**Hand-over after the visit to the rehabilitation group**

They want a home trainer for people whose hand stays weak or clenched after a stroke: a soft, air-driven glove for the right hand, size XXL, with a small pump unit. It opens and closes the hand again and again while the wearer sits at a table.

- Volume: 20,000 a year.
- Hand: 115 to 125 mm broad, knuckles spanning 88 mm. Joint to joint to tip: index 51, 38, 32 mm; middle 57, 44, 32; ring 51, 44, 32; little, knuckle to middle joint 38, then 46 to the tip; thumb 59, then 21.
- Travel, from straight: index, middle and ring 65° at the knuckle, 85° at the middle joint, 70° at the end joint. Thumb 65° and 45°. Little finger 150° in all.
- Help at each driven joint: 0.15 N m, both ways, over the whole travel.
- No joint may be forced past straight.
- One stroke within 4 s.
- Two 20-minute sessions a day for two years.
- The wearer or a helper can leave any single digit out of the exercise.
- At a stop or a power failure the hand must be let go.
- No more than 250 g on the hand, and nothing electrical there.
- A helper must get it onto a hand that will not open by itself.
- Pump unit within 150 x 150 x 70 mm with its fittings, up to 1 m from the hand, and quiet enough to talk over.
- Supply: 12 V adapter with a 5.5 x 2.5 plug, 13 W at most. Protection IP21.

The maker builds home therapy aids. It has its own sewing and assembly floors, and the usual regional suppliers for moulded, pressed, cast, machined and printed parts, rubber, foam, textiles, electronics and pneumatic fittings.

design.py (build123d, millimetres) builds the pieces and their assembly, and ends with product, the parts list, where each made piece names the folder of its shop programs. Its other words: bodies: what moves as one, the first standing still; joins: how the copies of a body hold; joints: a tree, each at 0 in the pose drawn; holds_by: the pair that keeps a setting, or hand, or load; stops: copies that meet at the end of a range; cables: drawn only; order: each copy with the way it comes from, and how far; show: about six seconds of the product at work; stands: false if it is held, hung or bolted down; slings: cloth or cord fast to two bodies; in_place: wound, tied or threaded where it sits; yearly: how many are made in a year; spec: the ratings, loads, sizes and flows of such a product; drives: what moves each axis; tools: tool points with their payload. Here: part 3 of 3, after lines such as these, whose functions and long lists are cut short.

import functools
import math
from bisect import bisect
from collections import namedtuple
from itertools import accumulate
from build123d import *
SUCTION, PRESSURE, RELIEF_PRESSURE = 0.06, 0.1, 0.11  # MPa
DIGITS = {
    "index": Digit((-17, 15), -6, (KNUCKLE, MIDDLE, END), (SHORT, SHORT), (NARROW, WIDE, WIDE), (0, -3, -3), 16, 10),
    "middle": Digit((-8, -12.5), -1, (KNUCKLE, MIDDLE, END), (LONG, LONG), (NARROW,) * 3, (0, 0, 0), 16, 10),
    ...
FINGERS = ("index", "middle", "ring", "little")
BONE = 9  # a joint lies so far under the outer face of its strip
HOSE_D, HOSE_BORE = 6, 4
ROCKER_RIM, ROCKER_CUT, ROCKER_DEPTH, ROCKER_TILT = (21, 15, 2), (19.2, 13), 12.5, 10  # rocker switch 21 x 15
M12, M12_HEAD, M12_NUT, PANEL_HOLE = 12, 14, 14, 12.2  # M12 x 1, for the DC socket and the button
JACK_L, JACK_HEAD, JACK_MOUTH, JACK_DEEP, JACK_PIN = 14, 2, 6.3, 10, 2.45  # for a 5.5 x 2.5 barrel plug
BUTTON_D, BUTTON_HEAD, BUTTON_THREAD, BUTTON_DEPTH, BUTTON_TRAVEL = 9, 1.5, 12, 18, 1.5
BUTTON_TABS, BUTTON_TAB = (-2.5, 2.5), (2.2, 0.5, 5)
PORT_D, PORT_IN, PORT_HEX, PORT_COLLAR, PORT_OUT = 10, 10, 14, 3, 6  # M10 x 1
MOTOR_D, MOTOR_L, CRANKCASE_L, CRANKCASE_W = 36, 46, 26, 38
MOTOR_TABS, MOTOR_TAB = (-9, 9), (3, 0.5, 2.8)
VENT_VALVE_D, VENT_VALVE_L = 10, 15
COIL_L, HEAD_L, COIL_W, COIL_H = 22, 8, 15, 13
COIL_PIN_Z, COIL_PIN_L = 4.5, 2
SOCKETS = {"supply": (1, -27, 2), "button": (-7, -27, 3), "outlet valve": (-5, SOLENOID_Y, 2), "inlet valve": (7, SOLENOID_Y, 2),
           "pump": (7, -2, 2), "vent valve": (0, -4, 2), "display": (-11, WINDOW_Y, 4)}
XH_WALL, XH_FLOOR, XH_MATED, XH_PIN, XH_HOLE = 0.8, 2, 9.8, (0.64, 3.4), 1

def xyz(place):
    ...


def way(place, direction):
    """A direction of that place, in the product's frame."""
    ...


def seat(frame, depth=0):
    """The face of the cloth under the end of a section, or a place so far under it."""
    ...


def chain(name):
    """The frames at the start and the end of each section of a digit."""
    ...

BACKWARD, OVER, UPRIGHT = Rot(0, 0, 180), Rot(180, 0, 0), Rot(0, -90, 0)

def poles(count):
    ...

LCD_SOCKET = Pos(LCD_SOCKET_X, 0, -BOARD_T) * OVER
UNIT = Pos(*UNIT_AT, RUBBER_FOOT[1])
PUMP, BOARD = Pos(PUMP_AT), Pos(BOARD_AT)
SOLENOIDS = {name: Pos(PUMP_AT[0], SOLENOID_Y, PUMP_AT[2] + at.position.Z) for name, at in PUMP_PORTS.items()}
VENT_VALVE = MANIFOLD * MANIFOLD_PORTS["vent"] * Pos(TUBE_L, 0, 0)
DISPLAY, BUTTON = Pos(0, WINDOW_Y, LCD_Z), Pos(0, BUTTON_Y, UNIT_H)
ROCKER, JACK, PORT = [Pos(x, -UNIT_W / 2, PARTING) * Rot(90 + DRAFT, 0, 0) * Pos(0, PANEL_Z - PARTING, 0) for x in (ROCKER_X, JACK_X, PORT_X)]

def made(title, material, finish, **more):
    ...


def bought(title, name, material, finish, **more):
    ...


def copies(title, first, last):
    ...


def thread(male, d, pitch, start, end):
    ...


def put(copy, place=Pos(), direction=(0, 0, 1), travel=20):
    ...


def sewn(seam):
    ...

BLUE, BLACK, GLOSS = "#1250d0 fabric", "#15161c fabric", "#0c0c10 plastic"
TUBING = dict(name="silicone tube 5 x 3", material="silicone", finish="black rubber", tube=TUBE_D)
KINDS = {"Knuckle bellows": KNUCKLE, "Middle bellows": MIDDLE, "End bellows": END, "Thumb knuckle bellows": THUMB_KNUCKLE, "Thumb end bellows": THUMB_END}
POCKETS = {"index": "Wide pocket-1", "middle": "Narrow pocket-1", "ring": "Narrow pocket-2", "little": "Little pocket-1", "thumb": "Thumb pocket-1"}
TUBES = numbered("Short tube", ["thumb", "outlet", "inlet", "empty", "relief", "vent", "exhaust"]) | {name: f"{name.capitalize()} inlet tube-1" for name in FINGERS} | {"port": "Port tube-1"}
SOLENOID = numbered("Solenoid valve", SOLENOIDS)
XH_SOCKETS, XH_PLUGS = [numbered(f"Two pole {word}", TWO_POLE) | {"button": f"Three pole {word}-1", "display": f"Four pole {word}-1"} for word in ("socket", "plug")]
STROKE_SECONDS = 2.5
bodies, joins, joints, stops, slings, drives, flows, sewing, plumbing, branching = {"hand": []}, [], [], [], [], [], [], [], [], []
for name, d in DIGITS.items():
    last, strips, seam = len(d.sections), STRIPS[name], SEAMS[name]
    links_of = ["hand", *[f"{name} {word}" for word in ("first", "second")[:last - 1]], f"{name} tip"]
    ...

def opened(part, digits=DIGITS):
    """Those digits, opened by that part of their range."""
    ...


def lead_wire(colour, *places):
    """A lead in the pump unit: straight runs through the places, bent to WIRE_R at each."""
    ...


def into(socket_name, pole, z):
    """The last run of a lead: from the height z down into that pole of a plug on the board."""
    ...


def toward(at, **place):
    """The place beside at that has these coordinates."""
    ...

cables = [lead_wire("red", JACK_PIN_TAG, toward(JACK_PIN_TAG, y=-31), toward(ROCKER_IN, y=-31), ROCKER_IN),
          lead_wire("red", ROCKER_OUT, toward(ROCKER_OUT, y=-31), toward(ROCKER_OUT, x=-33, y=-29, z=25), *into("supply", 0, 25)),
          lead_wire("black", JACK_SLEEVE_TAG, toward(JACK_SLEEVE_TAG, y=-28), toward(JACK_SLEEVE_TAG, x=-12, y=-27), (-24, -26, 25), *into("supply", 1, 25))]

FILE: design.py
for pole, colour in enumerate(("red", "black")):
    tab = PUMP * Pos(CRANKCASE_L / 2 + MOTOR_L + MOTOR_TAB[0], MOTOR_TABS[1 - pole], 0)
    (_, y, z), _ = last = into("pump", pole, 36)
    cables.append(lead_wire(colour, tab, toward(tab, x=60 - 3 * pole), toward(tab, x=60 - 3 * pole, y=y + 6, z=z), (20, y + 6, z), (8, y, z), *last))
    pin = VENT_VALVE * Pos(VENT_VALVE_L + COIL_PIN_L, poles(2)[1 - pole], VENT_VALVE_D / 4)
    (_, y, z), _ = last = into("vent valve", pole, 27)
    cables.append(lead_wire(colour, pin, toward(pin, x=-4), toward(pin, x=-9, z=23), toward(pin, x=-16, z=23), (-28, y - 5, z), (-38, y - 5, z), *last))
    pin = {name: at * Pos(-HEAD_L / 2 - COIL_PIN_L, poles(2)[pole], COIL_PIN_Z) for name, at in SOLENOIDS.items()}
    cables.append(lead_wire(colour, pin["outlet"], *into("outlet valve", pole, pin["outlet"].position.Z)))
    cables.append(lead_wire(colour, pin["inlet"], toward(pin["inlet"], x=-20), toward(pin["inlet"], x=-30, z=25), *into("inlet valve", pole, 25)))
    tab = BUTTON * Pos(0, BUTTON_TABS[pole], -BUTTON_DEPTH - BUTTON_TAB[2])
    cables.append(lead_wire("yellow", tab, toward(tab, z=28), toward(tab, x=-20, z=28), toward(tab, x=-20, z=48), toward(tab, x=-38, z=48), *into("button", pole, 48)))  # slack to lift the lid
for pole, colour in enumerate(("red", "blue", "yellow", "black")):
    plug = DISPLAY * LCD_SOCKET * Pos(0, -poles(4)[pole], XH_MATED)
    cables.append(lead_wire(colour, plug, toward(plug, z=24), toward(plug, x=-46, z=24), toward(plug, x=-46, z=44), *into("display", pole, 44)))

unit_steps = [
    {"put": ["Base-1"]}, put(copies("Foot", 1, 4), direction=(0, 0, -1)),
    put(["Switch housing-1", "Switch rocker-1"], ROCKER, travel=30), put("DC socket-1", JACK, travel=30), put("Panel nut-1", JACK * OVER), put("Air port-1", PORT, travel=30), put("Port nut-1", PORT * OVER),
    {"group": "board", "steps": [{"put": ["Board-1"]}, put(["Pressure sensor-1", *XH_SOCKETS.values()])]}, put("@board", travel=50), put(copies("Small screw", 1, 4), travel=50),
    {"group": "pump", "steps": [
        {"put": ["Pump-1"]}, put([TUBES[name] for name in SOLENOID], direction=(0, -1, 0)), put(list(SOLENOID.values()), direction=(0, -1, 0)),
        put("Cradle-1", direction=(1, 0, 0), travel=60), put("Vent valve-1", direction=(1, 0, 0), travel=30),
        put([TUBES["empty"], TUBES["exhaust"], TUBES["vent"]], direction=(1, 0, 0)), put(["Manifold-1", "Silencer-1"], direction=(1, 0, 0)),
        put(TUBES["relief"], direction=(1, 0, 0)), put("Relief valve-1", direction=(1, 0, 0))]},
    put("Buffer-1", direction=(1, 0, 0), travel=10), put("@pump", travel=60), put(copies("Washer", 1, 2), travel=50), put(copies("Screw", 5, 6), travel=50),
    put(TUBES["port"], travel=40), put("Fill tube-1", travel=40), put("Sensor tube-1", travel=40), put(list(XH_PLUGS.values()), travel=10),
    {"group": "lid", "steps": [
        {"put": ["Lid-1"]}, put("Display gasket-1", OVER), put("Display-1", OVER), put(copies("Small screw", 5, 8), OVER), put("Four pole plug-2", OVER), put(["Button body-1", "Button-1"], travel=30), put("Panel nut-2", OVER, travel=30)]},
    put("@lid", travel=40), put(copies("Screw", 1, 4), OVER, travel=60)]

product = {
    "name": "Soft pneumatic rehabilitation glove",
    "yearly": 20000,
    "pieces": {k: v for entry in (
        *[made(title, "PVC", GLOSS, flexible=True) for title in KINDS],  # plasticised, 90 Shore A
        made("Neck ring", "aluminium 5052-H32", "aluminium", set=True),
        *[made(title, "PP", "#17181c plastic", set=True) for title in ("Short saddle", "Long saddle", "Inlet saddle", "Thumb saddle", "Thumb link saddle")],
        *[made(title, "PP", "#3a3e48 plastic", set=True) for title in ("Tip saddle", "Thumb tip saddle")],
        made("Backing plate", "PA6", "#17181c plastic"),
        made("Splint", "aluminium 5052-H32", "aluminium"),
        made("Felt pad", "felt", BLACK),
        made("Splint felt", "felt", BLACK),
        *[made(title, "fabric", BLUE) for title in (
            "Knuckle strip", "Long knuckle strip", "Thumb knuckle strip", "Short middle strip", "Long middle strip", "Narrow tip strip", "Wide tip strip", "Little tip strip",
            "Thumb tip strip", "Narrow pocket", "Wide pocket", "Little pocket", "Thumb pocket", "Finger band", "Thumb pad", "Web strap", "Palm strap")],
        *[made(title, "fabric", BLACK) for title in ("Back panel", "Back cover", "Palm cover", "Wrist wrap", "Hose keeper", "Little knuckle strip", "Side strap")],
        bought("Binding", "stretch binding tape 16 mm", "fabric", "#23252e fabric"),
        *[bought(title, "nylon hook tape 25 mm", "fabric", BLACK) for title in ("Hook patch", "Pad hook patch", "Strap hook patch")],
        *[bought(title, "bonded nylon thread, blue", "fabric", "#2a6ae0 fabric") for title in ("Zigzag seam", "Pad hem", "Narrow pocket seam", "Wide pocket seam", "Little pocket seam", "Thumb seam", "Thumb edging", "Thumb hem")],
        *[bought(title, "bonded nylon thread, grey", "fabric", "#4a4e5a fabric") for title in ("Top stitch", "Binding stitch", "Keeper stitch")],
        made("Distributor", "ABS", GLOSS),
        made("Distributor cap", "ABS", "#b8bcc6 plastic"),
        *[bought(title, "mini three-way stopcock with barbs for 3 mm bore, 1 mm vent", "PP", "black plastic") for title in ("Valve body", "Valve plug")],
        *[bought(title, **TUBING) for title in ("Short tube", *[f"{name.capitalize()} inlet tube" for name in FINGERS], *[f"{name.capitalize()} branch" for name in DIGITS], "Fill tube", "Port tube")],
        bought("Sensor tube", **TUBING | {"name": "silicone tube 5 x 2.5"}),
        bought("Supply hose", "polyurethane hose 6 x 4, 85 Shore A", "TPU", "black rubber", tube=HOSE_D),  # stiff enough to stay round under suction
        bought("Hose tie", "cable tie 2.5 mm, cut off", "PA6", "black plastic"),
        *[made(title, "ABS", "white plastic") for title in ("Base", "Lid")],
        made("Display gasket", "foam", "black rubber"),
        made("Cradle", "silicone", "grey rubber"),
        bought("Buffer", "self-adhesive EVA foam pad 30 x 20 x 2", "foam", "black rubber"),
        made("Board", "FR4", "green plastic"),
        {"Foot": {"bought": "FOOT 10x3"}, "Screw": {"bought": "TAPPING 2.9x9.5"}, "Small screw": {"bought": "TAPPING 2.2x6.5"}, "Port nut": {"bought": "ISO4035 M10x1"}},
        bought("Washer", "large or penny washer ISO7093 M3, 9 x 0.8, zinc steel", "mild steel", "zinc steel", grams=0.35),
        bought("Pump", "diaphragm air pump 12 V 7 W, 8 l/min, -75 to +120 kPa", "steel", "zinc steel", grams=190),
        bought("Solenoid valve", "3/2 mini solenoid air valve 12 V 1.5 W", "steel", "yellow zinc steel", grams=16),
        bought("Vent valve", "2/2 mini solenoid vent valve, normally open, 12 V 0.7 W", "steel", "yellow zinc steel", grams=5),
        bought("Manifold", "six-way barbed connector for 3 mm bore", "PP", "white plastic"),
        bought("Relief valve", "air relief valve 110 kPa, barbed", "acetal (POM)", "blue plastic"),
        bought("Silencer", "porous air silencer, barbed", "HDPE", "white plastic"),
        bought("Pressure sensor", "pressure sensor XGZP6859D, -100 to +200 kPa, 5 V", "PPS-GF40", "black plastic"),
        bought("Air port", "bulkhead fitting M10 x 1 for 6 x 4 hose", "brass", "nickel", threads=[thread(True, PORT_D, 1, -PORT_IN, 0), thread(True, PORT_D, 1, PORT_COLLAR, PORT_COLLAR + PORT_OUT)]),
        bought("Hose nut", "cap nut M10 x 1 for 6 x 4 hose", "brass", "nickel", threads=[thread(False, PORT_D, 1, 0, PORT_OUT + 1)]),
        bought("DC socket", "two-tag DC socket 5.5 x 2.5, M12 x 1, 24 V 5 A", "PA6-GF30", "black plastic", grams=2.6, threads=[thread(True, M12, 1, -JACK_L, 0)]),
        bought("Panel nut", "panel nut M12 x 1", "brass", "nickel", threads=[thread(False, M12, 1, 0, 3)]),
        *[bought(title, "snap-in rocker switch 21 x 15, plain rocker, 1-pole, 6 A", "PA6", "black plastic", grams=grams) for title, grams in (("Switch housing", 2.8), ("Switch rocker", 0.9))],
        bought("Button body", "momentary push button M12 x 1 with panel seal, IP65, 36 V 2 A", "stainless steel 304", "stainless steel", grams=5, threads=[thread(True, M12, 1, -BUTTON_THREAD, 0)]),
        bought("Button", "momentary push button M12 x 1 with panel seal, IP65, 36 V 2 A", "stainless steel 304", "stainless steel", grams=0.8),
        bought("Display", "2.8 inch serial touch LCD module 5 V 0.45 W", "glass", "#1c2630 plastic", grams=38),
        *[bought(f"{word} pole {part}", f"JST XH {part}, {count} poles, 3 A", "PA6", "white plastic") for word, count in (("Two", 2), ("Three", 3), ("Four", 4)) for part in ("socket", "plug")],
    ) for k, v in entry.items()},
    "bodies": bodies | {"rocker": ["Switch rocker-1"], "button": ["Button-1"]},
    "joins": joins + [
        ["Back panel-1", "Back cover-1", "sew"], ["Palm cover-1", "Back cover-1", "sew"], ["Wrist wrap-1", "Back cover-1", "sew"], ["Binding-1", "Wrist wrap-1", "sew"], ["Binding stitch-1", "Binding-1", "sew"],
        ["Hook patch-1", "Wrist wrap-1", "sew"], ["Top stitch-1", "Wrist wrap-1", "sew"], ["Zigzag seam-1", "Thumb pad-1", "sew"],
        ["Web strap-1", "Thumb pad-1", "sew"], ["Web strap-1", "Back panel-1", "sew"], ["Hose keeper-1", "Wrist wrap-1", "sew"], ["Pad hem-1", "Thumb pad-1", "sew"],
        ["Side strap-1", "Back panel-1", "sew"], ["Palm strap-1", "Web strap-1", "sew"], ["Strap hook patch-1", "Palm strap-1", "sew"], ["Display gasket-1", "Lid-1", "glue"],
        ["Pad hook patch-1", "Thumb pad-1", "sew"], ["Keeper stitch-1", "Hose keeper-1", "sew"], ["Hose tie-1", "Supply hose-1", "clamp"],  # the hook patches only cling to palm cover and side strap, and peel off them
        ["Distributor cap-1", "Distributor-1", "weld"], ["Distributor-1", "Back cover-1", "glue"],
        *[[tube, end, "press"] for tube, *ends in (
            ("Supply hose-1", "Distributor cap-1", "Air port-1"), (TUBES["port"], "Air port-1", "Manifold-1"), (TUBES["relief"], "Manifold-1", "Relief valve-1"), ("Sensor tube-1", "Manifold-1", "Pressure sensor-1"),
            ("Fill tube-1", "Manifold-1", SOLENOID["outlet"]), (TUBES["empty"], "Manifold-1", SOLENOID["inlet"]), (TUBES["exhaust"], SOLENOID["outlet"], "Silencer-1"), (TUBES["vent"], "Manifold-1", "Vent valve-1"),
            *[(TUBES[name], "Pump-1", copy) for name, copy in SOLENOID.items()]) for end in ends],
        *[[copy, "Cradle-1", "press"] for copy in ("Pump-1", "Vent valve-1", *SOLENOID.values())],
        *[[copy, "Board-1", "solder"] for copy in ("Pressure sensor-1", *XH_SOCKETS.values())],
        *[[XH_PLUGS[name], XH_SOCKETS[name], "press"] for name in SOCKETS], ["Four pole plug-2", "Display-1", "press"],  # these latch by friction and pull off by hand
        *[[copy, "Base-1", "glue"] for copy in (*copies("Foot", 1, 4), "Buffer-1")], ["Switch housing-1", "Base-1", "snap"]],
    "joints": joints + [
        {"name": "power", "type": "hinge", "on": "hand", "moves": "rocker", "at": xyz(UNIT * ROCKER * Pos(0, 0, ROCKER_RIM[2] / 2)), "axis": way(ROCKER, (0, 1, 0)), "range": [-2 * ROCKER_TILT, 0],
         "holds_by": ["Switch rocker-1", "Switch housing-1"]},
        {"name": "start", "type": "slide", "on": "hand", "moves": "button", "at": xyz(UNIT * BUTTON), "axis": [0, 0, -1], "range": [0, BUTTON_TRAVEL], "holds_by": ["Button-1", "Button body-1"]}],
    "stops": stops,
    "cables": cables,
    "slings": slings,
    "drives": drives,
    "tools": [{"on": POCKETS[name], "at": xyz(seat(chain(name)[-1][1], BONE)), "payload_kg": 0} for name in DIGITS],  # no payload is rated
    "order": [
        {"put": ["Back cover-1"]}, put("Back panel-1", direction=(-1, 0, 0)), put("Palm cover-1"),
        {"group": "wrap", "steps": [{"put": ["Wrist wrap-1"]}, put("Hook patch-1", direction=(0, 0, -1), travel=10), sewn("Top stitch-1"), {"put": ["Binding-1"], "in_place": "wound"}, sewn("Binding stitch-1")]},  # the binding is folded on
        put("@wrap", direction=(0, -0.6, 0.8), travel=50), put("Hose keeper-1", direction=(0, -1, 0)), sewn("Keeper stitch-1"),
        *sewing, put("Web strap-1", travel=10), put("Side strap-1", travel=10),
        {"group": "strap", "steps": [{"put": ["Palm strap-1"]}, put("Strap hook patch-1", direction=(0, 0, -1), travel=10)]}, put("@strap", travel=10),
        {"group": "pad", "steps": [{"put": ["Thumb pad-1"]}, sewn("Zigzag seam-1"), sewn("Pad hem-1"), put("Pad hook patch-1", direction=(0, 0, -1), travel=10)]}, put("@pad", travel=15),
        {"group": "distributor", "steps": [{"put": ["Distributor-1"]}, put("Distributor cap-1", direction=(1, 0, 0))]}, put("@distributor", direction=(0, 0, -1)), *plumbing, *branching,
        {"group": "hose", "steps": [{"put": ["Supply hose-1"]}, put("Hose nut-1", PORT * OVER)]}, put("@hose", direction=(1, 0, 0), travel=25), {"put": ["Hose tie-1"], "in_place": "tied"},
        {"group": "unit", "steps": unit_steps}, put("@unit", PORT * OVER)],
    "show": [{"move": opened(1), "seconds": STROKE_SECONDS}, {"move": {"index valve": 90}, "seconds": 0.4}, {"move": opened(0, ["middle", "ring", "little", "thumb"]), "seconds": STROKE_SECONDS},
             {"move": {"index valve": 0}, "seconds": 0.4}, {"move": opened(0), "seconds": STROKE_SECONDS}],
    "spec": {"grams": 220 + 410, "volts": 12, "watts": 13, "ip": 21, "flows": flows,
             "loads": [{"in": copy, "bar": round(10 * RELIEF_PRESSURE, 1)} for copy in ("Distributor-1", "Knuckle bellows-1")]},
    "stands": False,  # it is worn
}
